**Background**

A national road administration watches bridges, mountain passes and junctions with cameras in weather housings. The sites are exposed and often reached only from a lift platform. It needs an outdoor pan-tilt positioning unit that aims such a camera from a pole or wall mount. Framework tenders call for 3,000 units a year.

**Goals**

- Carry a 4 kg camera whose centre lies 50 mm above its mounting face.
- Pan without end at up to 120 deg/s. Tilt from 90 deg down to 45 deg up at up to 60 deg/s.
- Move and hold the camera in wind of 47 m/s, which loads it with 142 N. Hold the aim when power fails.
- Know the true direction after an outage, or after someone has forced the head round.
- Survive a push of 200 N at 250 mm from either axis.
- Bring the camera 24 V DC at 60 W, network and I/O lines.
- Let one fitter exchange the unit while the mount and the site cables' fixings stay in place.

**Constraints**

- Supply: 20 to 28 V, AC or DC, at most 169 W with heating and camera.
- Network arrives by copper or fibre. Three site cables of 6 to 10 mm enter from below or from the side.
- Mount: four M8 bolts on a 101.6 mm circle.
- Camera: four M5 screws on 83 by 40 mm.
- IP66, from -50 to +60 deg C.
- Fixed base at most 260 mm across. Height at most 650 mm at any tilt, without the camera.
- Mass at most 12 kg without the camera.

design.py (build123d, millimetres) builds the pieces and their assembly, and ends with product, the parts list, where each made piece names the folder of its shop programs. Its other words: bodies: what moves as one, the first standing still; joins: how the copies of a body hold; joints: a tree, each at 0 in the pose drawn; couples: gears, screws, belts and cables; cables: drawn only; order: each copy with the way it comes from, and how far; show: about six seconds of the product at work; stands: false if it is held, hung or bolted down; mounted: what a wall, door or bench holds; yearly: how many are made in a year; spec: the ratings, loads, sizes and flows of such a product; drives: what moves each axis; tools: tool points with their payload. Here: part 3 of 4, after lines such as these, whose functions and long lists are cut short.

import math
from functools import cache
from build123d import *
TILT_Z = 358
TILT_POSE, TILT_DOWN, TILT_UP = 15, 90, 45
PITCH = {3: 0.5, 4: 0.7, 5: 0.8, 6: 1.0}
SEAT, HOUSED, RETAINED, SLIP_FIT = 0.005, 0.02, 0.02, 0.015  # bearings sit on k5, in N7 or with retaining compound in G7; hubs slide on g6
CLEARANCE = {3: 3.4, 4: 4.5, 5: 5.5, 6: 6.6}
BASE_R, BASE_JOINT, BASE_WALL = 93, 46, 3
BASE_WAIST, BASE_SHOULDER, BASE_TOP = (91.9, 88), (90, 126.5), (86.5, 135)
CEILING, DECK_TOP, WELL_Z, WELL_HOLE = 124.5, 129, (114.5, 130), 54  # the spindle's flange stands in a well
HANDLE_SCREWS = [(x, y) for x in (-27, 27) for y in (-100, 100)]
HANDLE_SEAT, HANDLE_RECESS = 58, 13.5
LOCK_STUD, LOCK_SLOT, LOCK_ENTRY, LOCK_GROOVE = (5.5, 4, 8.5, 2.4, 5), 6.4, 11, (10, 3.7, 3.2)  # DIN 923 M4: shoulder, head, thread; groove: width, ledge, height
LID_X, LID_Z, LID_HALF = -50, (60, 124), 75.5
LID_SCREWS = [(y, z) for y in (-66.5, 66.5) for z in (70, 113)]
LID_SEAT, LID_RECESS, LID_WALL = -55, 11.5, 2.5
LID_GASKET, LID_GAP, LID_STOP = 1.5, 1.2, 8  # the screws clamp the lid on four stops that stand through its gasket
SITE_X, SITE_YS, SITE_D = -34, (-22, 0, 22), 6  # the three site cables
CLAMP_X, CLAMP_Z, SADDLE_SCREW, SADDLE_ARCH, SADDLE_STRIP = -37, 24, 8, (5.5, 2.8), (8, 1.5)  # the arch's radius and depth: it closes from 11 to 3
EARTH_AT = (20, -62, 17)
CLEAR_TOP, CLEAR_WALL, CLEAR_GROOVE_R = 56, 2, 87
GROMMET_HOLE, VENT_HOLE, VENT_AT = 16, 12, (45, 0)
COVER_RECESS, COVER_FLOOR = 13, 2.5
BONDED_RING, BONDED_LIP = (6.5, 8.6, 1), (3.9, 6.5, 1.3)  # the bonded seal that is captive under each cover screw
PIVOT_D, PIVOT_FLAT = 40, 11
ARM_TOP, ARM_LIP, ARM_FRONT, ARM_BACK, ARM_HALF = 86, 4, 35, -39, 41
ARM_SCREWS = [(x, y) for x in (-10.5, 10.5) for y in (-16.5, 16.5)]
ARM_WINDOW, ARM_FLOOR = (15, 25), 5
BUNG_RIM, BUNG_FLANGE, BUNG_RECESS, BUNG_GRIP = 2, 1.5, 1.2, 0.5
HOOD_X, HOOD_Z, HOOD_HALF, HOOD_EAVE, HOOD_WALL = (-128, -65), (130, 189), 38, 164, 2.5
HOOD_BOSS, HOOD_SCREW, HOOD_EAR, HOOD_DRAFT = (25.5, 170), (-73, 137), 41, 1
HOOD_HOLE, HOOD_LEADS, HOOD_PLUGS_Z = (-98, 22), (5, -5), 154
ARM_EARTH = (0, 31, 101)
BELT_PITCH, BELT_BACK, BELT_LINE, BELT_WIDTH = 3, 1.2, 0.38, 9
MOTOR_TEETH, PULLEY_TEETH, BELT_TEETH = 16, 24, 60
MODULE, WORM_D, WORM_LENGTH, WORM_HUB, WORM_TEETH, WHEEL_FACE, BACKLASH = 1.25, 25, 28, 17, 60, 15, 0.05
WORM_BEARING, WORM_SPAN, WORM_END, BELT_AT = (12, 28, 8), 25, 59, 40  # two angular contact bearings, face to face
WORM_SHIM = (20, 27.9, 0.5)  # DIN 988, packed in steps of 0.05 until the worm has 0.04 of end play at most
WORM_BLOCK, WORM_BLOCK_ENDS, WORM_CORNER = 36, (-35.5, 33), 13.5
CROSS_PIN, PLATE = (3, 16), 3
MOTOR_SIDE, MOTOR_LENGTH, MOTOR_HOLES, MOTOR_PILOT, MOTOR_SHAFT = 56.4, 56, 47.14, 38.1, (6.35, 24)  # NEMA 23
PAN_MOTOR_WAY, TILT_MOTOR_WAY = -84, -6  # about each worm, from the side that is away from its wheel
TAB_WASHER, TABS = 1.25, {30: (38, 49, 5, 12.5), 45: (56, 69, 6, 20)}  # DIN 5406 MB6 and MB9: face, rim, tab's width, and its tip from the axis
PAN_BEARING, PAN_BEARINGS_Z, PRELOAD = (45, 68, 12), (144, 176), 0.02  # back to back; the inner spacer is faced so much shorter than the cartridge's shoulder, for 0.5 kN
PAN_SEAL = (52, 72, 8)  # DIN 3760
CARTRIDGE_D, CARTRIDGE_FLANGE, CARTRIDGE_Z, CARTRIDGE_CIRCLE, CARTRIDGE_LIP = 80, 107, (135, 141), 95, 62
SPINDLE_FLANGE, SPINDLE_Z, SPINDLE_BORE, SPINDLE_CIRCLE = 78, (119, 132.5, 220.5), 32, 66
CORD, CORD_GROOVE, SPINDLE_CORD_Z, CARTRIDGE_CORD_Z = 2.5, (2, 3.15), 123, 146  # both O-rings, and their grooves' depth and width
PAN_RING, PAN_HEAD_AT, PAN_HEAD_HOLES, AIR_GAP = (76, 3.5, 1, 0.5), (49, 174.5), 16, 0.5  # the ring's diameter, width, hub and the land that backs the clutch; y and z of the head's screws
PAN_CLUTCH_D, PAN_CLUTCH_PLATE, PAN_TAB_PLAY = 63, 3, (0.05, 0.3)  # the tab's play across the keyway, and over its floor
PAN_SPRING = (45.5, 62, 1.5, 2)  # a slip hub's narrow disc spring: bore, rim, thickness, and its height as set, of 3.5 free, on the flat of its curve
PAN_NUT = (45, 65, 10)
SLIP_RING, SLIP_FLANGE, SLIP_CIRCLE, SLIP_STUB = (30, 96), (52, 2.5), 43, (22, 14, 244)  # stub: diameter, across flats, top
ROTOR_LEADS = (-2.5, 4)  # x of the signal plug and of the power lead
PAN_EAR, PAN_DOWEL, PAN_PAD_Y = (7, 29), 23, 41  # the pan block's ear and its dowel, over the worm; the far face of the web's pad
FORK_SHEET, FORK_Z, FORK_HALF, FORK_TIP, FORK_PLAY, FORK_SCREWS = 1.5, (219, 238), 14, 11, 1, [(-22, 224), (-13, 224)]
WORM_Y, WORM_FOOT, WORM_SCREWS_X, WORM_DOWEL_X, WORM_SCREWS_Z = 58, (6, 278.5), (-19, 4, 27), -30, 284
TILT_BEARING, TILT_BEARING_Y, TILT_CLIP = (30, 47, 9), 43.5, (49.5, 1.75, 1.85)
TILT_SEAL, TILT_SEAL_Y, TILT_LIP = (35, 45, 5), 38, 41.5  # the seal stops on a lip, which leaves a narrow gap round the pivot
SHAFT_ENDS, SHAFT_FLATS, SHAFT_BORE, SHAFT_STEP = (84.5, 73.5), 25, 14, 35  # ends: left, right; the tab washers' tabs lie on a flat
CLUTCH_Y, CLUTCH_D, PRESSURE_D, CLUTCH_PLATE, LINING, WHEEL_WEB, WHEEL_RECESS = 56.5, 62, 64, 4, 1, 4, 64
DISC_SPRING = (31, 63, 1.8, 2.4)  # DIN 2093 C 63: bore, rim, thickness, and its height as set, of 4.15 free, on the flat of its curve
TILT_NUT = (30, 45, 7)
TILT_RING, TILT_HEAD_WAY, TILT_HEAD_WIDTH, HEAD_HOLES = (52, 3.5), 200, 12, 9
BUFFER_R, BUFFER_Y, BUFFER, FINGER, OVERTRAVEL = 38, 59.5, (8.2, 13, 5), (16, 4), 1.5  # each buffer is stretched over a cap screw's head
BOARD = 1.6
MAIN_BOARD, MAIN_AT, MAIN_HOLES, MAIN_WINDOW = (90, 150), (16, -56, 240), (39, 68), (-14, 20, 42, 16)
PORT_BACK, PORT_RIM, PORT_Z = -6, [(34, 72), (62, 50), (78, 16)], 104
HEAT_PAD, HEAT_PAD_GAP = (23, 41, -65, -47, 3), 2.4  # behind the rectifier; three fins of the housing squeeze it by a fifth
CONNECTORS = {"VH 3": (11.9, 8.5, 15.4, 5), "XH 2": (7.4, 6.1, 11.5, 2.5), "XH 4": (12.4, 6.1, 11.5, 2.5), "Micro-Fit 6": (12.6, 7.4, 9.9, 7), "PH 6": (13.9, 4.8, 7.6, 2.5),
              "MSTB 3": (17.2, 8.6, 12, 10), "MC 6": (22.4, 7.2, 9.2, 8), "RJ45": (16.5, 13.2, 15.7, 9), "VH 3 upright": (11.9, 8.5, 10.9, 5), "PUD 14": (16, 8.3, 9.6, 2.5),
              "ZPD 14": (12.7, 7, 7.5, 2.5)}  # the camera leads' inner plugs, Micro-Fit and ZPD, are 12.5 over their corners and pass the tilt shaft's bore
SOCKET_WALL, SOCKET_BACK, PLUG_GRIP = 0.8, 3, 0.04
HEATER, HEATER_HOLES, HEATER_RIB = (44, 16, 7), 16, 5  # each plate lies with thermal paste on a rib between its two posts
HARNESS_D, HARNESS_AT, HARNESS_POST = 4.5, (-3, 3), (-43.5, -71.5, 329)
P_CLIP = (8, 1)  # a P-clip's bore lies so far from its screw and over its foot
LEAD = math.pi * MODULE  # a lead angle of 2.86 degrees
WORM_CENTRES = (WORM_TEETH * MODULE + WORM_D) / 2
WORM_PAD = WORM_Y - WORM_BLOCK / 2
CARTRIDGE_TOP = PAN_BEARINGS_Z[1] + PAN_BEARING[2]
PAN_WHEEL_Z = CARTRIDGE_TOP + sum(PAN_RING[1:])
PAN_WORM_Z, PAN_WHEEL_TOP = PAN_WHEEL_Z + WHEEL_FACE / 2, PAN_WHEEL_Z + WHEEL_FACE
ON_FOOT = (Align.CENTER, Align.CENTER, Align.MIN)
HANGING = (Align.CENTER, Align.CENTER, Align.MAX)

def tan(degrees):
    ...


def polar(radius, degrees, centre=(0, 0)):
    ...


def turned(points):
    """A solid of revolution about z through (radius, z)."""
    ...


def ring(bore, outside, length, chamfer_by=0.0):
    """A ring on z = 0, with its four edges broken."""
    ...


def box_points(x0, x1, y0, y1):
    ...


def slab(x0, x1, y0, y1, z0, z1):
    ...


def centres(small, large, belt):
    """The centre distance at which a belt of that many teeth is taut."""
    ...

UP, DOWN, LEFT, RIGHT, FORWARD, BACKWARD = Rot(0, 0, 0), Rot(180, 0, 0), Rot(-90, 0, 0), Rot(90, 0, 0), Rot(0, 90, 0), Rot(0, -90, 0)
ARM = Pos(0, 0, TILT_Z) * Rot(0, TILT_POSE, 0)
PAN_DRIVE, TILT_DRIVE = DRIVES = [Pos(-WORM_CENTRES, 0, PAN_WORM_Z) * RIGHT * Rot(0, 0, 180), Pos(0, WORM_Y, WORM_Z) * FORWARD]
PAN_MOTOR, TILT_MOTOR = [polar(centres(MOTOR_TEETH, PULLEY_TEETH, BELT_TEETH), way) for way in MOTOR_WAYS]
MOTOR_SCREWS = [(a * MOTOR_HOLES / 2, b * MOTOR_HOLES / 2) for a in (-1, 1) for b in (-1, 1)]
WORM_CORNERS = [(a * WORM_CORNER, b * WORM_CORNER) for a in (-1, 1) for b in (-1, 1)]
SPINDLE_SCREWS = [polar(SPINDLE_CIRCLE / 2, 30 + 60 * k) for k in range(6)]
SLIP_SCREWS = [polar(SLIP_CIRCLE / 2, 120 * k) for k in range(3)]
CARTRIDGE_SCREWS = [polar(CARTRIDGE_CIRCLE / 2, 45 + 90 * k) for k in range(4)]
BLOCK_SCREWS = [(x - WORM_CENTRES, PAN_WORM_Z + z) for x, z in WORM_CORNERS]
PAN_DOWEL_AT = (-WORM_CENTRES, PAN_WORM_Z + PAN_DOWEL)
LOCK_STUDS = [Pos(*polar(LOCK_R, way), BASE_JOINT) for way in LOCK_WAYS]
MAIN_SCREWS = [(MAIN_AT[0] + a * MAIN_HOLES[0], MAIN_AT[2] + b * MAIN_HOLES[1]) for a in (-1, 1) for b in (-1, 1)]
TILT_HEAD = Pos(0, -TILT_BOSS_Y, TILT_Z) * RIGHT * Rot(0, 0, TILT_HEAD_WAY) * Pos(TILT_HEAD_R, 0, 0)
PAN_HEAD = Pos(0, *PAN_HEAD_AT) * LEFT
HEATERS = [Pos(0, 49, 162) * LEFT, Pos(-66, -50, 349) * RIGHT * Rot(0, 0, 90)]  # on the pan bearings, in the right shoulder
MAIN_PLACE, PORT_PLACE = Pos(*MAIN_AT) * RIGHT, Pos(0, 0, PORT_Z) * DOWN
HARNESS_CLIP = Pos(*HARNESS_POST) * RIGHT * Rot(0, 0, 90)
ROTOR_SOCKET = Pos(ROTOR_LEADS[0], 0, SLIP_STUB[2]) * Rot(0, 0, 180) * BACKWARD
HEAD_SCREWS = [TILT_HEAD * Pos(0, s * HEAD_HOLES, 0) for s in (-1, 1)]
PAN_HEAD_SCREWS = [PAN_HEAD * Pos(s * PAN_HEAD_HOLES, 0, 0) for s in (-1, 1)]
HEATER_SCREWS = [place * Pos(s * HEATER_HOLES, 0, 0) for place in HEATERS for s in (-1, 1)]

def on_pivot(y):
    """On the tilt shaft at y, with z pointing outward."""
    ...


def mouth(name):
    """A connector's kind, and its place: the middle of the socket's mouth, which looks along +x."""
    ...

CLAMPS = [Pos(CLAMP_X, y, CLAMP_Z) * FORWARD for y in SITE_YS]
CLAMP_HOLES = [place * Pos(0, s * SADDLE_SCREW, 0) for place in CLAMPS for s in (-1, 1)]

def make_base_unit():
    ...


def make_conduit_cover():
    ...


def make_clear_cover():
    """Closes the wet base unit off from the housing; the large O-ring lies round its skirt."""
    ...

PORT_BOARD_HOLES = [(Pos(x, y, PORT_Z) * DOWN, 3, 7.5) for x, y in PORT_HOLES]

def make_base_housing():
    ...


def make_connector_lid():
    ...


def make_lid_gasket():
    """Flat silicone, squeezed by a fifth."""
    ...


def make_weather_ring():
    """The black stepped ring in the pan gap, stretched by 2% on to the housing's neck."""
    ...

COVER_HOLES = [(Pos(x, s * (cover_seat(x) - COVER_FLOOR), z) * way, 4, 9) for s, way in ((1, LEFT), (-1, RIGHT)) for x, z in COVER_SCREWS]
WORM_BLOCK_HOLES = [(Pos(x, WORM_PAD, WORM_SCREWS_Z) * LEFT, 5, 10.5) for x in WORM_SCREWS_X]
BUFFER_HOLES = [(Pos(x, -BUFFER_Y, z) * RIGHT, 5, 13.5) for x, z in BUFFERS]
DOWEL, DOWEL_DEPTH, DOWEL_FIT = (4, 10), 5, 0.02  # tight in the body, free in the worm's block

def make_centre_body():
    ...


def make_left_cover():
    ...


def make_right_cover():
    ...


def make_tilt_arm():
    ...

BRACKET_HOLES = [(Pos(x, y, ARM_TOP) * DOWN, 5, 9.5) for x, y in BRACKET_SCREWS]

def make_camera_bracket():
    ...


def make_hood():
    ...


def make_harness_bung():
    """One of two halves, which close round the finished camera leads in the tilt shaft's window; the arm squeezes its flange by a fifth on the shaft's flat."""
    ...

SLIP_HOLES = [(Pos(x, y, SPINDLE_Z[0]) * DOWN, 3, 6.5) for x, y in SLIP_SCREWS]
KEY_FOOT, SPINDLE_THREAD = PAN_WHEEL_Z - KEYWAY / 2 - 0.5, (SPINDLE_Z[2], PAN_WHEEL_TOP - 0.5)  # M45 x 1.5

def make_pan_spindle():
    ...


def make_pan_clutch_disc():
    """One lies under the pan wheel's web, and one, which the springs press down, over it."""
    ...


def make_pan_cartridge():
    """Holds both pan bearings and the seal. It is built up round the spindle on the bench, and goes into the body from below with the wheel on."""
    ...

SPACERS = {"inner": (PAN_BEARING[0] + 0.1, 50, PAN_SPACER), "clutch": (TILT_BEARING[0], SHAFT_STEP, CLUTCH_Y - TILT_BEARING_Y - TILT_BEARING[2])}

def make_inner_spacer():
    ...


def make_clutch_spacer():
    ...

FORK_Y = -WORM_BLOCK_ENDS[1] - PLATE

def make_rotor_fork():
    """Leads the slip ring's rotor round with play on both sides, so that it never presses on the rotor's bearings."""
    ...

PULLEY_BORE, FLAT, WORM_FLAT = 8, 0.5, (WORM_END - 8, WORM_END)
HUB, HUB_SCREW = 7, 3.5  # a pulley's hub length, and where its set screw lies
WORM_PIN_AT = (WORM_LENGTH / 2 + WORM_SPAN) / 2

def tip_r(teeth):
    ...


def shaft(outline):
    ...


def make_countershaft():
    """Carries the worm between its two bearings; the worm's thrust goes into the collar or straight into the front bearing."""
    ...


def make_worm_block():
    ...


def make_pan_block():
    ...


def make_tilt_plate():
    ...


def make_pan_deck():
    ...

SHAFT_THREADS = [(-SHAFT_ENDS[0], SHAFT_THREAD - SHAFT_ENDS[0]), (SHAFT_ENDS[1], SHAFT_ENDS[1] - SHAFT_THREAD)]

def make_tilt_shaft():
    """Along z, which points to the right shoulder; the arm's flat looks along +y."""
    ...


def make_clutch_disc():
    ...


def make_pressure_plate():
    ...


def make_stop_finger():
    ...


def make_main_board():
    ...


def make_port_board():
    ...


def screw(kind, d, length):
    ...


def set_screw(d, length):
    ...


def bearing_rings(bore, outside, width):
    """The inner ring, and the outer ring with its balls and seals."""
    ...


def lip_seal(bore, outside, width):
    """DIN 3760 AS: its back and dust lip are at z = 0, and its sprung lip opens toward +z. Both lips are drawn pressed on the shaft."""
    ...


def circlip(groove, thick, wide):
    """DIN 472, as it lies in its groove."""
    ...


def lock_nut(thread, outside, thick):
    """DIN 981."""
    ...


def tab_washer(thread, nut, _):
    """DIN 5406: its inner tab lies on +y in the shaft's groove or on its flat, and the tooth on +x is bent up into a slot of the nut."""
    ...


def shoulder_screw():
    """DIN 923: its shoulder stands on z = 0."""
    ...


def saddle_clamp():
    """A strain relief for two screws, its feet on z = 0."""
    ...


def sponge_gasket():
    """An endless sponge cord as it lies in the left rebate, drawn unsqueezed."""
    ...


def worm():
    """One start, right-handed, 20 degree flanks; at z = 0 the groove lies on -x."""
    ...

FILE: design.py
def hobbed(z, depth, side):
    """The point of a wheel's flank that is cut, at z across the face, by the hob's flank so far from the hob's axis."""
    r, pitch = math.hypot(z, depth), WORM_D / 2
    x = side * (LEAD / 4 + (pitch - r) * tan(20) + BACKLASH / 2) - LEAD * math.atan2(z, depth) / math.tau
    slope = -side * tan(20) * depth / r + LEAD * z / r**2 / math.tau
    touch = (pitch - depth) / slope
    return Vector(touch, WORM_CENTRES - depth, z).rotate(Axis.Z, math.degrees((touch - x) / (WORM_CENTRES - pitch)))


@cache
def throated_wheel():
    """Its throat wraps the worm, which lies along x on +y, so that their flanks meet along lines."""
    half, throat, hob = WHEEL_FACE / 2, WORM_D / 2 - MODULE, WORM_D / 2 + 1.5 * MODULE
    sections = []
    for k in range(-2, 3):
        z = k * (half + 0.3) / 2
        root, crest = math.sqrt(hob**2 - z * z), throat - 0.9
        with BuildLine() as outline:
            flanks = [Spline(*[hobbed(z, root + (crest - root) * step / 2, side) for step in range(3)]) for side in (-1, 1)]
            for end in (0, 1):
                Line(flanks[0] @ end, flanks[1] @ end)
        sections.append(outline.wire())
    gap = Solid.make_loft(sections)
    with BuildPart() as part:
        with BuildSketch(Plane.XZ):
            Rectangle((WORM_TEETH + 3) * MODULE / 2, WHEEL_FACE, align=(Align.MIN, Align.CENTER))
            with Locations((WORM_CENTRES, 0)):
                Circle(throat, mode=Mode.SUBTRACT)
        revolve(axis=Axis.Z)
        add([gap.rotate(Axis.Z, (k + 0.5) * 360 / WORM_TEETH) for k in range(WORM_TEETH)], mode=Mode.SUBTRACT)
    return part.part


def tilt_wheel():
    """Runs free on the tilt shaft, with its web between the clutch's linings."""
    with BuildPart() as part:
        add(throated_wheel())
        Cylinder((TILT_BEARING[0] + RETAINED) / 2, WHEEL_FACE, mode=Mode.SUBTRACT)
        with Locations((0, 0, WHEEL_FACE / 2 - WHEEL_WEB)):
            Cylinder(WHEEL_RECESS / 2, WHEEL_FACE, align=HANGING, mode=Mode.SUBTRACT)
    return part.part


def pan_wheel():
    """Runs free on the spindle, with its web between the clutch's linings, which hold it still; the worm walks round it."""
    web = PAN_CLUTCH_PLATE + LINING - WHEEL_FACE / 2
    with BuildPart() as part:
        add(throated_wheel())
        Cylinder((PAN_BEARING[0] + RETAINED) / 2, WHEEL_FACE, mode=Mode.SUBTRACT)
        with Locations(Pos(0, 0, web) * DOWN, Pos(0, 0, web + WHEEL_WEB)):
            Cylinder(WHEEL_RECESS / 2, WHEEL_FACE, align=ON_FOOT, mode=Mode.SUBTRACT)
    return part.part


def spring_pin(d, length):
    """ISO 8752, as it lies in its hole."""
    with BuildPart() as part:
        add(Pos(0, 0, -length / 2) * ring(d * 0.6, d + 0.04, length, 0.25))
        Box(d, 0.15, length, align=(Align.MIN, Align.CENTER, Align.CENTER), mode=Mode.SUBTRACT)
    return part.part


def o_ring(bore, cord):
    with BuildPart() as part:
        Torus((bore + cord) / 2, cord / 2)
    return part.part


def motor_stator():
    """NEMA 23: the face on z = 0, the shaft toward +z, the lead on the -y side."""
    with BuildPart() as part:
        with BuildSketch():
            RectangleRounded(MOTOR_SIDE, MOTOR_SIDE, 4)
        extrude(amount=-8)
        with BuildSketch() as pack:
            Rectangle(MOTOR_SIDE, MOTOR_SIDE)
            chamfer(pack.vertices(), 10)
        extrude(amount=-MOTOR_LENGTH)
        Cylinder(MOTOR_PILOT / 2, 1.6, align=ON_FOOT)
        add(turned([(0, 2), (3.25, 2), (3.25, -10), (17.3, -10), (17.3, -46), (3.25, -46), (3.25, -53), (0, -53)]), mode=Mode.SUBTRACT)
        with Locations(MOTOR_SCREWS):
            Hole(2, 8)
    return part.part


def motor_rotor():
    r, length = MOTOR_SHAFT[0] / 2 - 0.006, MOTOR_SHAFT[1]
    with BuildPart() as part:
        add(turned([(0, -52.9), (r, -52.9), (r, -45.9), (17, -45.9), (17, -10.1), (r, -10.1), (r, length - 0.4), (r - 0.4, length), (0, length)]))
        add(slab(MOTOR_SHAFT[0] / 2 - FLAT, 5, -5, 5, 4, length), mode=Mode.SUBTRACT)
    return part.part


def hub_r(bore):
    return round(bore / 2 + 4)


def small_pulley(teeth, bore):
    """Flanged, 3 mm pitch; the hub's end on z = 0, its M3 set screw along x."""
    with BuildPart() as part:
        with BuildSketch(Plane.XY.offset(HUB + 1)):
            Circle(tip_r(teeth))
            with PolarLocations(tip_r(teeth) - 0.3, teeth):
                Circle(0.95, mode=Mode.SUBTRACT)
        extrude(amount=BELT_WIDTH + 1)
        Cylinder(hub_r(bore), HUB, align=ON_FOOT)
        with Locations((0, 0, HUB), (0, 0, HUB + BELT_WIDTH + 2)):
            Cylinder(tip_r(teeth) + 1.8, 1, align=ON_FOOT)
        Hole(bore / 2)
        with Locations(Pos(0, 0, HUB_SCREW) * FORWARD):
            Cylinder(1.5, 20, align=ON_FOOT, mode=Mode.SUBTRACT)
    return part.part


def belt(small, large, teeth, width):
    """The back of a toothed belt: the large pulley on the origin, the small one on +x."""
    span = centres(small, large, teeth)
    with BuildPart() as part:
        with BuildSketch():
            for grow, mode in ((BELT_BACK, Mode.ADD), (0, Mode.SUBTRACT)):
                r, big = tip_r(small) + grow, tip_r(large) + grow
                way = math.degrees(math.acos((big - r) / span))
                with BuildLine():
                    wrap = ThreePointArc(polar(big, way), (-big, 0), polar(big, -way))
                    turn = ThreePointArc(polar(r, -way, (span, 0)), (span + r, 0), polar(r, way, (span, 0)))
                    Line(wrap @ 1, turn @ 0)
                    Line(turn @ 1, wrap @ 0)
                make_face(mode=mode)
        extrude(amount=width)
    return part.part


SLIP_DRUM = 24


def slip_stator():
    neck, drum = SLIP_STUB[0] / 2 + 0.05, SLIP_DRUM / 2 + 0.05
    with BuildPart() as part:
        add(turned([(0, -SLIP_FLANGE[1]), (SLIP_FLANGE[0] / 2, -SLIP_FLANGE[1]), (SLIP_FLANGE[0] / 2, 0), (SLIP_RING[0] / 2, 0), (SLIP_RING[0] / 2, SLIP_RING[1]), (neck, SLIP_RING[1]), (neck, SLIP_RING[1] - 6), (drum, SLIP_RING[1] - 6), (drum, 8), (0, 8)]))
        with Locations(SLIP_SCREWS):
            Hole(CLEARANCE[3] / 2, SLIP_FLANGE[1])
    return part.part


def slip_rotor():
    top = SLIP_STUB[2] - SPINDLE_Z[0]
    with BuildPart() as part:
        add(shaft([(SLIP_DRUM / 2, 8.1), (SLIP_DRUM / 2, SLIP_RING[1] - 6.1), (SLIP_STUB[0] / 2, SLIP_RING[1] - 6.1), (SLIP_STUB[0] / 2, top - 1), (SLIP_STUB[0] / 2 - 1, top)]))
        add([slab(*sorted((s * SLIP_STUB[1] / 2, s * 15)), -15, 15, top - 10, top) for s in (-1, 1)], mode=Mode.SUBTRACT)
        add(Pos(0, 0, -SPINDLE_Z[0]) * ROTOR_SOCKET * plug("ZPD 14", 0), mode=Mode.SUBTRACT)
    return part.part


HEAD_PLATE, TILT_HEAD_HEIGHT = 3, 7


def pan_head():
    """Its plate lies on two milled posts, and its nose looks at the ring's rim."""
    y, z = PAN_HEAD_AT
    under, top = z - CARTRIDGE_TOP - 0.7, z - PAN_WHEEL_Z + 0.6
    with BuildPart() as part:
        add([slab(-PAN_HEAD_HOLES - 4, PAN_HEAD_HOLES + 4, top, 4, 0, HEAD_PLATE), slab(-7, 7, top, under, PAN_RING[0] / 2 + AIR_GAP - y, 0)])
        with Locations((-PAN_HEAD_HOLES, 0), (PAN_HEAD_HOLES, 0)):
            Hole(CLEARANCE[3] / 2)
    return part.part


def pan_ring():
    """Its land carries the lower clutch disc, and keeps the wheel's rim off the magnet."""
    (rim, wide, hub, land), bore, step = PAN_RING, (PAN_BEARING[0] + RETAINED) / 2, SPACERS["inner"][1] / 2
    face = hub + wide
    return turned([(bore, 0), (step, 0), (step, hub), (rim / 2, hub), (rim / 2, face), (CLUTCH_D / 2, face), (CLUTCH_D / 2, face + land), (bore, face + land)])


def tilt_head():
    with BuildPart() as part:
        Box(TILT_HEAD_WIDTH, 26, TILT_HEAD_HEIGHT, align=ON_FOOT)
        with Locations((0, -HEAD_HOLES), (0, HEAD_HOLES)):
            Hole(CLEARANCE[3] / 2)
    return part.part


def tilt_ring():
    hub = SPACERS["clutch"][2]
    return turned([(TILT_BEARING[0] / 2, 0), (SHAFT_STEP / 2, 0), (SHAFT_STEP / 2, hub), (TILT_RING[0] / 2, hub), (TILT_RING[0] / 2, hub + TILT_RING[1]), (TILT_BEARING[0] / 2, hub + TILT_RING[1])])


def disc_spring(bore, rim, thick, high):
    """As set: its rim toward the pressure plate, its bore toward the nut."""
    a, b = bore / 2, rim / 2
    under = [(a, high - thick), (a + 1.5, high - thick), (b - 1, 0), (b, 0)]
    return turned(under + [(r, z + thick) for r, z in under[::-1]])


def heater():
    with BuildPart() as part:
        Box(*HEATER[:2], 3, align=ON_FOOT)
        Box(2 * HEATER_HOLES - 8, *HEATER[1:], align=ON_FOOT)
        with Locations((-HEATER_HOLES, 0), (HEATER_HOLES, 0)):
            Hole(CLEARANCE[3] / 2)
    return part.part


def push_in(hole, bore, flange, wall=CLEAR_WALL):
    """A grommet or vent for a wall whose top is z = 0."""
    r, b = hole / 2 + 0.6, bore / 2
    return turned([(b, -wall - 3), (r - 1.5, -wall - 3), (r + 0.4, -wall), (r, -wall), (r, 0), (flange / 2, 0), (flange / 2 - 0.5, 2), (b, 3)])


def split_grommet():
    """Slit from its rim to both holes, so that it goes over the finished leads."""
    with BuildPart() as part:
        add(push_in(HOOD_HOLE[1], 0, HOOD_HOLE[1] + 4, HOOD_WALL + 0.4))
        with Locations([(0, y) for y in HOOD_LEADS]):
            Hole((HARNESS_D - BUNG_GRIP) / 2)
            Box(HOOD_HOLE[1], 0.2, 20, align=(Align.MAX, Align.CENTER, Align.CENTER), mode=Mode.SUBTRACT)
    return part.part


def cable_clip(d):
    """A P-clip: its screw on the origin, its loop toward -y."""
    r, reach, rise = d / 2, d / 2 + P_CLIP[0], d / 2 + P_CLIP[1]
    with BuildPart() as part:
        with BuildSketch(Plane.YZ):
            with Locations((-reach, rise)):
                Circle(r + 0.7)
            Polygon(*box_points(-reach, 4.5, 0.25, 1.6), align=None)
            Polygon(*box_points(-4, 4, 0, 1), align=None)
            with Locations((-reach, rise)):
                Circle(r, mode=Mode.SUBTRACT)
        extrude(amount=4.5, both=True)
        Hole(CLEARANCE[3] / 2)
    return part.part


def ring_lug():
    with BuildPart() as part:
        Cylinder(4, 0.8, align=ON_FOOT)
        with Locations((-7, 0, 0)):
            Box(8, 4, 0.8, align=ON_FOOT)
        with Locations((-11, 0, 0)):
            Box(7, 4, 3.4, align=ON_FOOT)
        Hole(2.15)
    return part.part


def plug(kind, grip=PLUG_GRIP):
    """Its nose lies in the socket, behind x = 0, and its key in the socket's slot."""
    width, height, depth, out = CONNECTORS[kind]
    with BuildPart() as part:
        with BuildSketch(Plane.YZ.offset(SOCKET_BACK - depth)):
            Rectangle(width - 2 * SOCKET_WALL + grip, height - 2 * SOCKET_WALL + grip)
            Rectangle(width / 4, height / 2, align=(Align.CENTER, Align.MIN))
        extrude(amount=depth - SOCKET_BACK + out)
    return part.part


def socket(kind):
    width, height, depth, _ = CONNECTORS[kind]
    with BuildPart() as part:
        Box(depth, width, height, align=(Align.MAX, Align.CENTER, Align.CENTER))
        add(plug(kind, 0), mode=Mode.SUBTRACT)
    return part.part


def fitted(half, name):
    kind, place = mouth(name)
    return place * half(kind)


# ======== Assembly ========
STACK = [CLUTCH_Y]  # where each layer of the clutch begins: disc, lining, web, lining, pressure plate, two nested springs, tab washer, nut
for layer in (CLUTCH_PLATE, LINING, WHEEL_WEB, LINING, CLUTCH_PLATE, DISC_SPRING[2], DISC_SPRING[3], TAB_WASHER):
    STACK.append(STACK[-1] + layer)
PAN_STACK = [PAN_WHEEL_Z]  # the same layers of the pan clutch, up to its tab washer
for layer in (PAN_CLUTCH_PLATE, LINING, WHEEL_WEB, LINING, PAN_CLUTCH_PLATE, PAN_SPRING[2], PAN_SPRING[3]):
    PAN_STACK.append(PAN_STACK[-1] + layer)
FINGER_Y = CLUTCH_Y + TILT_RING[1]
NUT_SEATS = [on_pivot(STACK[7]) * Rot(0, 0, 90), on_pivot(-FINGER_Y - FINGER[1]) * Rot(0, 0, 90), Pos(0, 0, PAN_STACK[7]) * Rot(0, 0, 180)]
PLATE_AT, PULLEYS_AT = WORM_BLOCK_ENDS[1], BELT_AT + BELT_WIDTH + 1.5 + HUB
MOTORS = [drive * Pos(*motor, PLATE_AT) for drive, motor in zip(DRIVES, (PAN_MOTOR, TILT_MOTOR))]
MOTOR_PULLEYS = [motor * Pos(0, 0, PULLEYS_AT - PLATE_AT) * DOWN for motor in MOTORS]
WORM_PULLEYS = [drive * Pos(0, 0, PULLEYS_AT) * Rot(0, 0, 90) * DOWN for drive in DRIVES]
BLOCK_SEATS = [Pos(x, PAN_PAD_Y, z) * LEFT for x, z in BLOCK_SCREWS], [place * Pos(0, 0, WORM_FOOT[0]) for place, _, _ in WORM_BLOCK_HOLES]
EARTHS = [Pos(*EARTH_AT), ARM * Pos(*ARM_EARTH) * Rot(0, 0, 90)]
SADDLE_RISE = SITE_D - 0.5 - SADDLE_ARCH[1]  # the saddles are drawn tight on the site cables
HOOD_FLOOR, IO_BRANCH = HOOD_Z[0] + 8.3, 16
LID_PLANE = Plane((LID_X - LID_GAP / 2, 0, sum(LID_Z) / 2), (0, 1, 0), (1, 0, 0))


def under_hood(kind, x, y):
    """A plug that stands on the end of its lead, ready for the camera."""
    return ARM * Pos(x, y, HOOD_PLUGS_Z + CONNECTORS[kind][3]) * Rot(0, 0, math.copysign(90, y)) * FORWARD * plug(kind)


if __name__ == "__main__":
    m3x8, m3x12, m4x10b, m5x12, m5x16 = screw("cap", 3, 8), screw("cap", 3, 12), screw("button", 4, 10), screw("cap", 5, 12), screw("cap", 5, 16)
    pan_inner, pan_outer = bearing_rings(*PAN_BEARING)
    tilt_inner, tilt_outer = bearing_rings(*TILT_BEARING)
    worm_inner, worm_outer = bearing_rings(*WORM_BEARING)
    stator, rotor, grub, toothed = motor_stator(), motor_rotor(), set_screw(3, 4), belt(MOTOR_TEETH, PULLEY_TEETH, BELT_TEETH, BELT_WIDTH)
    motor_pulley, worm_pulley = small_pulley(MOTOR_TEETH, MOTOR_SHAFT[0]), small_pulley(PULLEY_TEETH, PULLEY_BORE)

    countershaft, ground_worm, shim, cross_pin = make_countershaft(), worm(), ring(*WORM_SHIM), spring_pin(*CROSS_PIN)
    grommet, saddle_strap, warmer, lining = push_in(GROMMET_HOLE, SITE_D, 20), saddle_clamp(), heater(), ring(TILT_BEARING[0] + 0.5, CLUTCH_D, LINING)
    tilt_seal, tilt_clip, tilt_nut, tilt_tabs, spring = lip_seal(*TILT_SEAL), circlip(*TILT_CLIP[:2], 5), lock_nut(*TILT_NUT), tab_washer(*TILT_NUT), disc_spring(*DISC_SPRING)
    pan_disc, pan_lining, pan_spring = make_pan_clutch_disc(), ring(PAN_BEARING[0] + 0.5, CLUTCH_D, LINING), disc_spring(*PAN_SPRING)
    dowel, washer, buffer = shaft([(1.6, 0), (2, 0.4), (2, DOWEL[1] - 0.4), (1.6, DOWEL[1])]), ring(5.3, 10, 1), ring(*BUFFER, 0.3)
    seal_ring, seal_lip, stud, lug, serrated = ring(*BONDED_RING), ring(*BONDED_LIP), shoulder_screw(), ring_lug(), ring(4.3, 8, 0.5)
    sponge, bung = sponge_gasket(), make_harness_bung()
    worm_seats = (-WORM_SPAN - WORM_BEARING[2], WORM_SPAN)
    in_hub = lambda place, bore: place * Pos(bore / 2 - FLAT + 4, 0, HUB_SCREW) * FORWARD
    assembly = Compound(children=[
        Location() * make_base_unit(),  # Base unit-1
        Location() * make_conduit_cover(),  # Conduit cover-1
        *[place * stud for place in LOCK_STUDS],  # Lock stud
        *[place * Pos(0, 0, SADDLE_RISE) * saddle_strap for place in CLAMPS],  # Strain relief
        *[place * Pos(0, 0, SADDLE_RISE + SADDLE_STRIP[1]) * screw("cap", 3, 16) for place in CLAMP_HOLES],  # Strain relief screw
        *[place * lug for place in EARTHS],  # Earth lug
        *[place * Pos(0, 0, 0.8) * serrated for place in EARTHS],  # Earth washer
        *[place * Pos(0, 0, 1.3) * screw("lobe pan", 4, 8) for place in EARTHS],  # Earth screw
        Location() * make_clear_cover(),  # Clear cover-1
        Pos(0, 0, BASE_JOINT + CLEAR_WALL + 3.4) * o_ring(2 * CLEAR_GROOVE_R - 1, 3.5),  # Base O-ring-1
        *[Pos(SITE_X, y, CLEAR_TOP) * grommet for y in SITE_YS],  # Cable gasket
        Pos(*VENT_AT, CLEAR_TOP) * push_in(VENT_HOLE, 0, 17),  # Pressure vent-1
        Location() * make_base_housing(),  # Base housing-1
        *[Pos(x, y, HANDLE_SEAT) * screw("lobe cap", 6, 20) for x, y in HANDLE_SCREWS],  # Base screw
        LID_PLANE.location * Pos(0, 0, -LID_GASKET / 2) * make_lid_gasket(),  # Lid gasket-1
        Location() * make_connector_lid(),  # Connector lid-1
        *[Pos(LID_SEAT, y, z) * BACKWARD * screw("lobe pan", 4, 12) for y, z in LID_SCREWS],  # Lid screw
        PORT_PLACE * make_port_board(),  # Port board-1
        Location() * slab(*HEAT_PAD[:4], PORT_Z, PORT_Z + HEAT_PAD[4]),  # Thermal pad-1
        *[place * Pos(0, 0, BOARD) * m3x8 for place, _, _ in PORT_BOARD_HOLES],  # Port board screw
        Pos(0, 0, BASE_TOP[1]) * make_weather_ring(),  # Weather ring-1
        Location() * make_pan_spindle(),  # Pan spindle-1
        Pos(0, 0, SPINDLE_CORD_Z + CORD_GROOVE[1] / 2) * o_ring(SPINDLE_FLANGE - CORD_GROOVE[0] - CORD, CORD),  # Spindle O-ring-1
        *[Pos(x, y, WELL_Z[0]) * DOWN * m5x12 for x, y in SPINDLE_SCREWS],  # Spindle screw
        Pos(0, 0, SPINDLE_Z[0]) * slip_stator(),  # Slip ring stator-1
        Pos(0, 0, SPINDLE_Z[0]) * slip_rotor(),  # Slip ring rotor-1
        *[place * Pos(0, 0, SLIP_FLANGE[1]) * m3x8 for place, _, _ in SLIP_HOLES],  # Slip ring screw
        Location() * make_pan_cartridge(),  # Pan cartridge-1
        Pos(0, 0, CARTRIDGE_CORD_Z + CORD_GROOVE[1] / 2) * o_ring(CARTRIDGE_D - CORD_GROOVE[0] - CORD, CORD),  # Cartridge O-ring-1
        *[Pos(x, y, CARTRIDGE_Z[0]) * DOWN * screw("button", 5, 16) for x, y in CARTRIDGE_SCREWS],  # Cartridge screw
        *[Pos(0, 0, z) * pan_inner for z in PAN_BEARINGS_Z],  # Pan bearing inner
        *[Pos(0, 0, z) * pan_outer for z in PAN_BEARINGS_Z],  # Pan bearing outer
        Pos(0, 0, PAN_BEARINGS_Z[0] + PAN_BEARING[2] + PRELOAD / 2) * make_inner_spacer(),  # Inner spacer-1
        Pos(0, 0, CARTRIDGE_Z[0] + PAN_SEAL[2]) * DOWN * lip_seal(*PAN_SEAL),  # Pan seal-1
        Pos(0, 0, CARTRIDGE_TOP) * pan_ring(),  # Pan encoder ring-1
        Pos(0, 0, PAN_WORM_Z) * Rot(0, 0, -90) * pan_wheel(),  # Pan wheel-1
        *[Pos(0, 0, PAN_STACK[k]) * pan_disc for k in (0, 4)],  # Pan clutch disc
        *[Pos(0, 0, PAN_STACK[k]) * pan_lining for k in (1, 3)],  # Pan clutch lining
        *[Pos(0, 0, PAN_STACK[k]) * pan_spring for k in (5, 6)],  # Pan disc spring
        NUT_SEATS[2] * tab_washer(*PAN_NUT),  # Pan tab washer-1
        NUT_SEATS[2] * Pos(0, 0, TAB_WASHER) * lock_nut(*PAN_NUT),  # Pan lock nut-1
        Location() * make_centre_body(),  # Centre body-1
        Location() * sponge,  # Left gasket-1
        Location() * sponge.mirror(Plane.XZ),  # Right gasket-1
        Location() * make_left_cover(),  # Left cover-1
        Location() * make_right_cover(),  # Right cover-1
        *[place * Pos(0, 0, COVER_FLOOR) * seal_ring for place, _, _ in COVER_HOLES],  # Bonded seal ring
        *[place * Pos(0, 0, COVER_FLOOR - (BONDED_LIP[2] - BONDED_RING[2]) / 2) * seal_lip for place, _, _ in COVER_HOLES],  # Bonded seal lip
        *[place * Pos(0, 0, COVER_FLOOR + BONDED_RING[2]) * screw("lobe pan", 4, 10) for place, _, _ in COVER_HOLES],  # Cover screw
        PAN_DRIVE * make_pan_block(),  # Pan block-1
        TILT_DRIVE * make_worm_block(),  # Worm block-1
        *[Pos(x, y - DOWEL_DEPTH, z) * LEFT * dowel for y, (x, z) in ((-WORM_BLOCK_ENDS[0], PAN_DOWEL_AT), (WORM_PAD, (WORM_DOWEL_X, WORM_SCREWS_Z)))],  # Dowel
        *[place * washer for place in BLOCK_SEATS[0]],  # Pan block washer
        *[place * Pos(0, 0, 1) * m5x16 for place in BLOCK_SEATS[0]],  # Pan block screw
        *[place * washer for place in BLOCK_SEATS[1]],  # Worm block washer
        *[place * Pos(0, 0, 1) * m5x16 for place in BLOCK_SEATS[1]],  # Worm block screw
        *[drive * Pos(0, 0, worm_seats[0] - WORM_SHIM[2]) * shim for drive in DRIVES],  # Worm shim
        *[drive * countershaft for drive in DRIVES],  # Countershaft
        *[drive * ground_worm for drive in DRIVES],  # Worm
        *[drive * Pos(0, 0, WORM_PIN_AT) * LEFT * cross_pin for drive in DRIVES],  # Spring pin
        *[drive * Pos(0, 0, z) * worm_inner for drive in DRIVES for z in worm_seats],  # Worm bearing inner
        *[drive * Pos(0, 0, z) * worm_outer for drive in DRIVES for z in worm_seats],  # Worm bearing outer
        PAN_DRIVE * Pos(0, 0, PLATE_AT) * make_pan_deck(),  # Pan deck-1
        TILT_DRIVE * Pos(0, 0, PLATE_AT) * make_tilt_plate(),  # Tilt plate-1
        *[PAN_DRIVE * Pos(x, y, PLATE_AT + PLATE) * m4x10b for x, y in WORM_CORNERS],  # Deck screw
        *[TILT_DRIVE * Pos(x, y, PLATE_AT + PLATE) * m4x10b for x, y in WORM_CORNERS],  # Tilt plate screw
        *[place * stator for place in MOTORS],  # Motor stator
        *[place * rotor for place in MOTORS],  # Motor rotor
        *[place * Pos(x, y, PLATE) * m4x10b for place in MOTORS for x, y in MOTOR_SCREWS],  # Motor screw
        *[place * motor_pulley for place in MOTOR_PULLEYS],  # Motor pulley
        *[place * worm_pulley for place in WORM_PULLEYS],  # Worm pulley
        *[in_hub(place, bore) * grub for places, bore in ((MOTOR_PULLEYS, MOTOR_SHAFT[0]), (WORM_PULLEYS, PULLEY_BORE)) for place in places],  # Pulley set screw
        PAN_DRIVE * Pos(0, 0, BELT_AT) * Rot(0, 0, PAN_MOTOR_WAY) * toothed,  # Pan belt-1
        TILT_DRIVE * Pos(0, 0, BELT_AT) * Rot(0, 0, TILT_MOTOR_WAY) * toothed,  # Tilt belt-1
        Location() * make_rotor_fork(),  # Rotor fork-1
        *[Pos(x, FORK_Y - FORK_SHEET, z) * RIGHT * screw("cap", 3, 6) for x, z in FORK_SCREWS],  # Fork screw
        PAN_HEAD * pan_head(),  # Pan encoder head-1
        *[place * Pos(0, 0, HEAD_PLATE) * m3x8 for place in PAN_HEAD_SCREWS],  # Pan head screw
        ARM * RIGHT * make_tilt_shaft(),  # Tilt shaft-1
        *[on_pivot(s * (TILT_SEAL_Y + TILT_SEAL[2])) * DOWN * tilt_seal for s in (1, -1)],  # Tilt seal
        *[on_pivot(s * TILT_BEARING_Y) * tilt_inner for s in (1, -1)],  # Tilt bearing inner
        *[on_pivot(s * TILT_BEARING_Y) * tilt_outer for s in (1, -1)],  # Tilt bearing outer
        *[on_pivot(s * (TILT_BEARING_Y + TILT_BEARING[2])) * tilt_clip for s in (1, -1)],  # Tilt circlip
        on_pivot(TILT_BEARING_Y + TILT_BEARING[2]) * make_clutch_spacer(),  # Clutch spacer-1
        on_pivot(STACK[0]) * make_clutch_disc(),  # Clutch disc-1
        on_pivot(STACK[4]) * make_pressure_plate(),  # Pressure plate-1
        *[on_pivot(STACK[k]) * lining for k in (1, 3)],  # Clutch lining
        Pos(0, WORM_Y, TILT_Z) * LEFT * tilt_wheel(),  # Worm wheel-1
        *[on_pivot(STACK[k]) * spring for k in (5, 6)],  # Disc spring
        *[place * tilt_tabs for place in NUT_SEATS[:2]],  # Tilt tab washer
        *[place * Pos(0, 0, TAB_WASHER) * tilt_nut for place in NUT_SEATS[:2]],  # Tilt lock nut
        on_pivot(-TILT_BEARING_Y - TILT_BEARING[2]) * tilt_ring(),  # Tilt encoder ring-1
        on_pivot(-FINGER_Y) * make_stop_finger(),  # Stop finger-1
        *[place * buffer for place, _, _ in BUFFER_HOLES],  # Stop buffer
        *[place * m5x12 for place, _, _ in BUFFER_HOLES],  # Buffer screw
        TILT_HEAD * tilt_head(),  # Tilt encoder head-1
        *[place * Pos(0, 0, TILT_HEAD_HEIGHT) * m3x12 for place in HEAD_SCREWS],  # Tilt head screw
        *[place * warmer for place in HEATERS],  # Heater
        *[place * Pos(0, 0, 3) * m3x8 for place in HEATER_SCREWS],  # Heater screw
        MAIN_PLACE * make_main_board(),  # Main board-1
        *[Pos(x, MAIN_AT[1] - BOARD, z) * RIGHT * m3x8 for x, z in MAIN_SCREWS],  # Main board screw
        fitted(socket, "power"),  # Power socket-1
        fitted(socket, "camera"),  # Camera socket-1
        *[fitted(socket, f"{axis} motor") for axis in ("pan", "tilt")],  # Motor socket
        *[fitted(socket, f"{axis} encoder") for axis in ("pan", "tilt")],  # Encoder socket
        *[fitted(socket, f"{axis} heater") for axis in ("pan", "tilt")],  # Heater socket
        fitted(socket, "supply"),  # Supply socket-1
        fitted(socket, "i/o"),  # IO socket-1
        fitted(socket, "network"),  # Network socket-1
        fitted(socket, "ring power"),  # Ring power socket-1
        fitted(socket, "ring signals"),  # Ring signal socket-1
        fitted(plug, "power"),  # Power plug-1
        fitted(plug, "camera"),  # Camera plug-1
        *[fitted(plug, f"{axis} motor") for axis in ("pan", "tilt")],  # Motor plug
        *[fitted(plug, f"{axis} encoder") for axis in ("pan", "tilt")],  # Encoder plug
        *[fitted(plug, f"{axis} heater") for axis in ("pan", "tilt")],  # Heater plug
        fitted(plug, "supply"),  # Supply plug-1
        fitted(plug, "i/o"),  # IO plug-1
        fitted(plug, "network"),  # Network plug-1
        fitted(plug, "ring power"),  # Ring power plug-1
        fitted(plug, "ring signals"),  # Ring signal plug-1
        ROTOR_SOCKET * plug("ZPD 14"),  # Rotor plug-1
        HARNESS_CLIP * cable_clip(2 * HARNESS_D),  # Harness clip-1
        HARNESS_CLIP * Pos(0, 0, 1.6) * m3x8,  # Harness clip screw-1
        *[ARM * Pos(0, 0, PIVOT_FLAT + BUNG_RECESS / 2) * Rot(0, 0, way) * bung for way in (0, 180)],  # Harness bung
        ARM * make_tilt_arm(),  # Tilt arm-1
        *[ARM * Pos(x, y, PIVOT_FLAT + ARM_FLOOR) * m5x12 for x, y in ARM_SCREWS],  # Arm screw
        ARM * make_camera_bracket(),  # Camera bracket-1
        *[ARM * place * Pos(0, 0, ARM_LIP) * screw("lobe pan", 5, 12) for place, _, _ in BRACKET_HOLES],  # Bracket screw
        ARM * make_hood(),  # Hood-1
        *[ARM * Pos(HOOD_SCREW[0], s * HOOD_EAR, HOOD_SCREW[1]) * way * m4x10b for s, way in ((1, LEFT), (-1, RIGHT))],  # Hood screw
        ARM * Pos(HOOD_HOLE[0], 0, HOOD_FLOOR) * split_grommet(),  # Hood grommet-1
        under_hood("RJ45", HOOD_HOLE[0], HOOD_LEADS[0]),  # Hood network plug-1
        under_hood("PH 6", HOOD_HOLE[0] + IO_BRANCH, HOOD_LEADS[0]),  # Hood IO plug-1
        under_hood("Micro-Fit 6", HOOD_HOLE[0], HOOD_LEADS[1]),  # Hood power plug-1
    ])


def copies(*names, count=1):
    return [f"{name}-{k + 1}" for name in names for k in range(count)]


def thread(d, start, end, male=False, pitch=None):
    return {"male": male, "d": d, "pitch": pitch or PITCH[d], "from": list(start), "to": list(end)}


def made(name, material, finish, **more):
    return {name: {"folder": name.lower().replace(" ", "_"), "material": material, "finish": finish, **more}}


def bought(name, what, finish="steel", material="steel C45", **more):
    return {name: {"bought": what, "finish": finish, "material": material, **more}}


def standard(what, *names):
    return {name: {"bought": what, "finish": "stainless steel"} for name in names}


def lobed(name, norm, d, length):
    return bought(name, f"{norm} M{d}x{length} hexalobular screw A4", "stainless steel", "stainless steel 316", threads=[thread(d, (0, 0, 0), (0, 0, -length), True)])


def pulley(name, teeth, bore):
    threads = [thread(3, (hub_r(bore), 0, HUB_SCREW), (bore / 2, 0, HUB_SCREW))]
    return bought(name, f"timing pulley 3MGT, {teeth} teeth, for a {BELT_WIDTH} mm belt, bore {bore}", "aluminium", BAR, threads=threads)


def connector(name, series, colour="white"):
    return {f"{name} {half}": {"bought": f"{half} {series}", "finish": f"{colour} plastic", "material": "PA66"} for half in ("socket", "plug")}


def on_main(half):
    return copies(f"Power {half}", f"Camera {half}") + copies(f"Motor {half}", f"Encoder {half}", f"Heater {half}", count=2)


def on_port(half):
    return copies(*[f"{name} {half}" for name in ("Supply", "IO", "Network", "Ring power", "Ring signal")])


def put(*names, way, travel=60, **more):
    return {"put": list(names), "from": list(way), "travel": travel, **more}


def rings(name, k):
    return f"{name} outer-{k}", f"{name} inner-{k}"


def drive_unit(k, name, block, plate, screws):
    """The steps that build the pan drive (1) or the tilt drive (2) on the bench."""
    way = lambda *to: [round(v) for v in (DRIVES[k - 1] * Pos(*to)).position - DRIVES[k - 1].position]
    front, back = way(0, 0, 1), way(0, 0, -1)
    return {"group": f"{name} drive", "steps": [
        put(block, way=ABOVE), put(f"Worm shim-{k}", way=front, travel=80),
        {"group": f"{name} worm", "steps": [
            put(f"Countershaft-{k}", way=ABOVE), put(f"Worm-{k}", way=front, travel=80), put(f"Spring pin-{k}", way=way(0, 1, 0), travel=25),
            put(*rings("Worm bearing", 2 * k - 1), way=back), put(*rings("Worm bearing", 2 * k), way=front)]},
        put(f"@{name} worm", way=front, travel=80), put(plate, way=front), put(*copies(screws, count=4), way=front),
        put(f"Motor stator-{k}", f"Motor rotor-{k}", way=back, travel=100), put(*copies("Motor screw", count=4 * k)[-4:], way=front),
        # The belt is laid round both loose pulleys; they slide on together, and the motor's slots then tension it
        {"group": f"{name} pulleys", "steps": [put(f"Motor pulley-{k}", f"Worm pulley-{k}", way=front), {"put": [f"{name.title()} belt-1"], "in_place": "wound"}]},
        put(f"@{name} pulleys", way=front), put(f"Pulley set screw-{k}", way=way(1, 0, 0), travel=12), put(f"Pulley set screw-{k + 2}", way=way(0, 1, 0), travel=12)]}


def arm_point(x, y, z):
    return [round(v, 2) for v in (ARM * Pos(x, y, z)).position]


def arm_way(x, y, z):
    return [round(v, 4) for v in (Rot(0, TILT_POSE, 0) * Pos(x, y, z)).position]


WHITE, CAST, BAR, SHEET, TEMPERED = "#e9e9e4 paint", "aluminium A380", "aluminium 6061-T6", "stainless steel 304", "alloy steel 42CrMo4"
MOTOR = "hybrid stepper motor NEMA 23, 57 x 56, 1.8 deg, 1.4 Nm, 2 A, on a 45 V chopper"
SLIP, BONDED = "capsule slip ring 30 x 96, 3 x 12 A, gigabit Ethernet and 6 signals", "self-centring bonded seal M4, 8.6 x 1, A4 and EPDM"
ABOVE, BELOW, FROM_LEFT, FROM_RIGHT, FROM_FRONT, FROM_BACK = (0, 0, 1), (0, 0, -1), (0, 1, 0), (0, -1, 0), (1, 0, 0), (-1, 0, 0)
ARM_UP, ARM_DOWN, ARM_AHEAD = arm_way(0, 0, 1), arm_way(0, 0, -1), arm_way(1, 0, 0)
WHEEL, SPONGE = "throated worm wheel, module 1.25, 60 teeth, bronze CuSn12", "skinned EPDM sponge cord 5 x 4, joined endless"
HOOD_PLUGS = ("Hood network plug", "Hood IO plug", "Hood power plug")


def cable(d, finish, **legs):
    """Straight runs through the corners, which are given body by body, with a bend of 3.2 diameters' radius at each."""
    corners = [(body, Vector(point)) for body, points in legs.items() for point in points]
    ways = [(b - a).normalized() for (_, a), (_, b) in zip(corners, corners[1:])]
    through = []
    for (body, corner), before, after in zip(corners, ways[:1] + ways, ways + ways[-1:]):
        reach = 3.2 * d * tan(before.get_angle(after) / 2)
        marks = [(corner - before * reach, before), (corner + after * reach, after)] if reach > 0.01 else [(corner, after)]
        through += [[body, [round(v, 2) for v in point], [round(v, 3) for v in way]] for point, way in marks]
    return {"d": d, "finish": finish, "through": through}


def plugged(name, straight):
    """The last corner of a cable, that far behind its plug, and its end."""
    kind, place = mouth(name)
    return [(place * Pos(CONNECTORS[kind][3] + back, 0, 0)).position for back in (straight, 0)]


def site_cable(y, port):
    return cable(SITE_D, "black rubber", base=[(SITE_X, y, 1), (SITE_X, y, CLEAR_TOP + 10), *plugged(port, 25)])


def stator_lead(d, y, name):
    corner, end = plugged(name, 15)
    return cable(d, "grey rubber", base=[(0, y, SPINDLE_Z[0] - SLIP_FLANGE[1]), (0, y, corner.Z), corner, end])


def in_clip(side, z):
    """Where a camera lead runs in the P-clip on the right shoulder."""
    return HARNESS_POST[0] + P_CLIP[0] + HARNESS_D * (1 + side / 2), HARNESS_Y, z


def camera_lead(start, side, x, turn_z, end_y):
    """Through its clip, once round the tilt shaft's end in a loose loop that winds and unwinds with the tilt, along the shaft's bore, and up into the hood."""
    low, r = -3.3, LOOP_R - side * HARNESS_D / 2
    top, foot, mouth_x = TILT_Z + r + 2.5, TILT_Z - r - LOOP_SAG, arm_point(x, 0, low)[0]
    loop = [in_clip(side, top), (r, HARNESS_Y, top), (r, HARNESS_Y, foot), (mouth_x, HARNESS_Y, foot), arm_point(x, LOOP_MOUTH, low)]
    arm = [(x, -30, low), (x, 0, low), (x, 0, turn_z), (HOOD_HOLE[0], end_y, HOOD_Z[0] - 8), (HOOD_HOLE[0], end_y, HOOD_PLUGS_Z)]
    return cable(HARNESS_D, "light grey rubber", body=[*start, *loop], arm=[arm_point(*point) for point in arm])


# Rails
#   20 to 28 V AC or DC from the site, 169 W, so 8.5 A at most at the boost stage's power factor of 0.99: 12 A plug, 10 A fuse, varistors and a 20 A bridge on the port board
#   +45 V, 3.5 A: the port board's power-factor boost stage; a 5 A fuse guards the 10 A plugs and the 12 A slip ring to the main board
#   12 V, 0.5 A, and from it 3.3, 2.5 and 1.1 V: on the port board, for the I/O port (50 mA), the fibre port and its media converter
#   +24 V, 3 A: the main board's step-down converter, for the camera alone
#   3.3 V, 0.5 A: LM2594HV on the main board, for the STM32G031, the RS-485 line and both encoders
#   Earth: a screw of its own in the base unit, and the supply plug's third pole; from there a ring of its own, the main board's screw and a core to the bracket's lug
# Loads, each on a lead of its own from the main board
#   pan motor and tilt motor: a DRV8461 each, 2 A rms and 2.8 A peak, which it turns down as the load falls, 4 x AWG 22 on a 3 A plug
#   pan encoder and tilt encoder: SPI inputs, 6 x 0.14 mm2; the thermistor that rules the heaters is on the board
#   pan heater and tilt heater: a MOSFET and a 1.5 A fuse each, 0.8 A, 2 x AWG 22; they are off while a motor runs
#   camera: +24 V on a 4 A fuse, earth and RS-485; its network and I/O lines come from a plug on the slip ring's rotor; all end in plugs under the hood
# There is no brake, fan or stop button: both worms hold without power, and the drivers sleep unless the controller wakes them.
WINDOW_Z, ROTOR_TOP, HARNESS_Y = MAIN_AT[2] + MAIN_WINDOW[1], SLIP_STUB[2], HARNESS_POST[1] - HARNESS_D - P_CLIP[1]
SIGNAL_X, POWER_X = ROTOR_LEADS
LOOP_R, LOOP_SAG, LOOP_MOUTH = 34.25, 5.5, -89
PAN_MOTOR_AT, TILT_MOTOR_AT = [motor.position for motor in MOTORS]
CABLES = [
    *[site_cable(y, port) for y, port in zip(SITE_YS, ("supply", "i/o", "network"))],  # these and the earth wire are the installer's, and end at the foot
    cable(2.5, "green rubber", base=[(-20, -28, 1), (-20, -28, EARTH_AT[2] + 1.7), (-8, EARTH_AT[1], EARTH_AT[2] + 1.7), (EARTH_AT[0] - 14.5, EARTH_AT[1], EARTH_AT[2] + 1.7)]),
    stator_lead(4, -2.5, "ring power"), stator_lead(HARNESS_D, 2.5, "ring signals"),
    cable(4, "grey rubber", body=[(POWER_X, 0, ROTOR_TOP), (POWER_X, 0, WINDOW_Z), *plugged("power", 14)]),
    camera_lead([(SIGNAL_X, 0, ROTOR_TOP + CONNECTORS["ZPD 14"][3]), *[(SIGNAL_X, y, WINDOW_Z + 3) for y in (0, HARNESS_Y)], in_clip(-1, 296)], -1, HARNESS_AT[0], 100, HOOD_LEADS[0]),
    camera_lead([*plugged("camera", 14)[::-1], in_clip(1, 314)], 1, HARNESS_AT[1], 106, HOOD_LEADS[1]),
    cable(2, "light grey rubber", arm=[arm_point(HOOD_HOLE[0] + x, HOOD_LEADS[0], z) for x, z in ((HARNESS_D / 2, HOOD_FLOOR + 5), (IO_BRANCH, HOOD_FLOOR + 8), (IO_BRANCH, HOOD_PLUGS_Z))]),
    cable(2, "green rubber", arm=[arm_point(x, y, z) for x, y, z in ((HARNESS_AT[1], HARNESS_D / 2, ARM_TOP + 4), (0, 8, ARM_EARTH[2] + 1.7), (0, ARM_EARTH[1] - 14.5, ARM_EARTH[2] + 1.7))]),
    cable(3.5, "black rubber", body=[(PAN_MOTOR_AT.X + MOTOR_SIDE / 2, 12, 276), (16, 12, 276), (16, -35, WINDOW_Z), *plugged("pan motor", 16.5)]),
    cable(3.5, "black rubber", body=[(-14, TILT_MOTOR_AT.Y - MOTOR_SIDE / 2, WINDOW_Z), *plugged("tilt motor", 16.5)]),
    cable(3, "grey rubber", body=[(-PAN_HEAD_HOLES - 4, 50.5, 172.5), (-53, 50.5, 172.5), (-53, -60, 172.5), *plugged("pan encoder", 16)]),
    cable(3, "grey rubber", body=[(TILT_HEAD * Pos(0, y, 4)).position for y in (13, 19)] + plugged("tilt encoder", 12)),
    cable(3, "red rubber", body=[(-12, 54, 156), (-58, 54, 156), (-58, -60.5, 152.5), *plugged("pan heater", 10)]),
    cable(3, "red rubber", body=[(-60.5, -55, 337), (-60.5, -55, 325), *plugged("tilt heater", 29)]),
]

product = {
    "name": "Outdoor pan-tilt positioning unit, 24 V AC/DC",
    "yearly": 3000,
    "pieces": {
        **made("Base unit", CAST, WHITE), **made("Base housing", CAST, WHITE), **made("Connector lid", CAST, WHITE),
        **made("Conduit cover", "PC", "#e9e9e4 plastic"), **made("Clear cover", "PC", "clear"),
        **made("Lid gasket", "silicone", "light grey rubber"), **made("Weather ring", "rubber EPDM", "black rubber"),
        **made("Centre body", CAST, WHITE), **made("Left cover", CAST, WHITE), **made("Right cover", CAST, WHITE),
        **made("Tilt arm", CAST, WHITE), **made("Camera bracket", CAST, WHITE), **made("Hood", CAST, WHITE),
        **made("Harness bung", "rubber EPDM", "black rubber"),
        **made("Pan spindle", BAR, "dark grey anodised aluminium", threads=[thread(PAN_NUT[0], *[(0, 0, z) for z in SPINDLE_THREAD], True, 1.5)]),
        **made("Pan cartridge", BAR, "dark grey anodised aluminium"), **made("Inner spacer", BAR, "aluminium"), **made("Clutch spacer", BAR, "aluminium"),
        **made("Countershaft", TEMPERED, "blackened steel"), **made("Rotor fork", SHEET, "stainless steel"),
        **made("Pan block", BAR, "aluminium"), **made("Pan deck", "galvanised steel DX51D", "zinc steel"), **made("Pan clutch disc", TEMPERED, "blackened steel"),
        **made("Tilt shaft", BAR, "dark grey anodised aluminium", threads=[thread(TILT_NUT[0], (0, 0, z0), (0, 0, z1), True, 1.5) for z0, z1 in SHAFT_THREADS]),
        **made("Clutch disc", TEMPERED, "blackened steel"), **made("Pressure plate", TEMPERED, "blackened steel"), **made("Stop finger", SHEET, "stainless steel"),
        **made("Worm block", BAR, "aluminium"), **made("Tilt plate", "galvanised steel DX51D", "zinc steel"),
        **made("Main board", "FR4", "green plastic"), **made("Port board", "FR4", "green plastic"),
        **bought("Motor stator", MOTOR, "black paint", grams=520, threads=[thread(4, (x, y, 0), (x, y, -8)) for x, y in MOTOR_SCREWS]),
        **bought("Motor rotor", MOTOR, grams=180),
        # Both worm sets are a gear maker's stock sets of 50 mm centres, which he bores to order; they are greased for life
        **bought("Worm", "worm, module 1.25, 1 start, 25 pitch diameter, case hardened and ground, bore 12", "steel", "case-hardening steel 16MnCr5"),
        **bought("Worm wheel", f"{WHEEL}, webbed, bore 30", "bronze", "phosphor bronze"), **bought("Pan wheel", f"{WHEEL}, webbed, bore 45", "bronze", "phosphor bronze"),
        **bought("Slip ring stator", SLIP, "#1c9db0 anodised aluminium", BAR, grams=110), **bought("Slip ring rotor", SLIP, "brass", "brass C360", grams=50),
        **bought("Pan bearing inner", "sealed angular contact ball bearing 71909 AC-2RS 45 x 68 x 12", grams=45),
        **bought("Pan bearing outer", "sealed angular contact ball bearing 71909 AC-2RS 45 x 68 x 12", grams=85),
        **bought("Tilt bearing inner", "ball bearing 6906-2RS 30 x 47 x 9", grams=16), **bought("Tilt bearing outer", "ball bearing 6906-2RS 30 x 47 x 9", grams=31),
        **bought("Worm bearing inner", "sealed angular contact ball bearing 7001 B-2RS 12 x 28 x 8", grams=7),
        **bought("Worm bearing outer", "sealed angular contact ball bearing 7001 B-2RS 12 x 28 x 8", grams=14),
        **bought("Pan seal", "double-lip shaft seal DIN 3760 AS 52 x 72 x 8, EPDM, stainless spring", "black rubber", "rubber EPDM", grams=26),
        **bought("Tilt seal", "double-lip shaft seal DIN 3760 AS 35 x 45 x 5, EPDM, stainless spring", "black rubber", "rubber EPDM", grams=6),
        **bought("Left gasket", SPONGE, "dark grey rubber", "foam", grams=9), **bought("Right gasket", SPONGE, "dark grey rubber", "foam", grams=9),
        **bought("Tilt circlip", "circlip DIN 472 47 x 1.75", "blackened steel", "spring steel", flexible=True),
        **bought("Pan lock nut", "ring nut DIN 981 KM9 M45 x 1.5", threads=[thread(PAN_NUT[0], (0, 0, 0), (0, 0, PAN_NUT[2]), pitch=1.5)]),

        **bought("Tilt lock nut", "ring nut DIN 981 KM6 M30 x 1.5", threads=[thread(TILT_NUT[0], (0, 0, 0), (0, 0, TILT_NUT[2]), pitch=1.5)]),
        **bought("Pan tab washer", "tab washer DIN 5406 MB9"), **bought("Tilt tab washer", "tab washer DIN 5406 MB6"),
        **pulley("Motor pulley", MOTOR_TEETH, MOTOR_SHAFT[0]), **pulley("Worm pulley", PULLEY_TEETH, PULLEY_BORE),
        **bought("Pan belt", "toothed belt 180-3MGT-9", "black rubber", "rubber CR", grams=4), **bought("Tilt belt", "toothed belt 180-3MGT-9", "black rubber", "rubber CR", grams=4),
        **bought("Clutch lining", "sintered bronze friction ring for wet running, 62 x 30.5 x 1", "bronze", "phosphor bronze"),
        **bought("Disc spring", "disc spring DIN 2093 C 63, 63 x 31 x 1.8, 4.15 free, 4.2 kN as set", "blackened steel", "spring steel"),
        **bought("Pan clutch lining", "sintered bronze friction ring for wet running, 62 x 45.5 x 1", "bronze", "phosphor bronze"),
        **bought("Pan disc spring", "disc spring for slip hubs, 62 x 45.5 x 1.5, 3.5 free, 3.5 kN as set", "blackened steel", "spring steel"),
        **bought("Worm shim", "shim ring DIN 988 20 x 28 x 0.5"), **bought("Spring pin", "spring pin ISO 8752 3 x 16", "blackened steel", "spring steel"),
        **bought("Stop buffer", "polyurethane buffer sleeve 13 x 8.2 x 5, 95 Shore A", "orange rubber", "TPU"),
        **bought("Pan encoder ring", "absolute magnet ring 45 x 76 on a steel hub, 17 bit", "dark grey plastic", grams=85),
        **bought("Pan encoder head", "radial encoder read head on a bracket, SPI, 3.3 V 0.2 W", "black plastic", "PBT-GF30", grams=8),
        **bought("Tilt encoder ring", "absolute magnet ring 30 x 52 on a hub, 17 bit", "dark grey plastic", grams=35),
        **bought("Tilt encoder head", "radial encoder read head, SPI, 3.3 V 0.2 W", "black plastic", "PBT-GF30", grams=5),
        **bought("Heater", "PTC heating plate 48 V 35 W with thermostat and thermal fuse", "aluminium", BAR, grams=14),
        **bought("Thermal pad", "self-adhesive thermal gap pad 18 x 18 x 3, 6 W/mK", "light grey rubber", "silicone", grams=3),
        **bought("Cable gasket", "cable grommet M16, for 5 to 11 mm", "black rubber", "rubber EPDM"),
        **bought("Hood grommet", "split cable grommet 22, for two leads of 4.5 mm", "black rubber", "rubber EPDM"),
        **bought("Pressure vent", "push-in PTFE membrane vent 12", "dark grey rubber", "TPE"),
        **bought("Strain relief", "two-screw cable saddle clamp, 16 mm between holes, for 4 to 11 mm", "stainless steel", SHEET), **bought("Harness clip", "P-clip 9 mm", "black plastic", "PA66"),
        **bought("Lock stud", "shoulder screw DIN 923 M4 x 4, A4", "stainless steel", "stainless steel 316", threads=[thread(4, (0, 0, 0), (0, 0, -LOCK_STUD[4]), True)]),
        **bought("Earth lug", "ring terminal M4, 1.5 mm2", "tin", "copper"), **bought("Earth washer", "serrated lock washer DIN 6798 A 4.3", "stainless steel", SHEET),
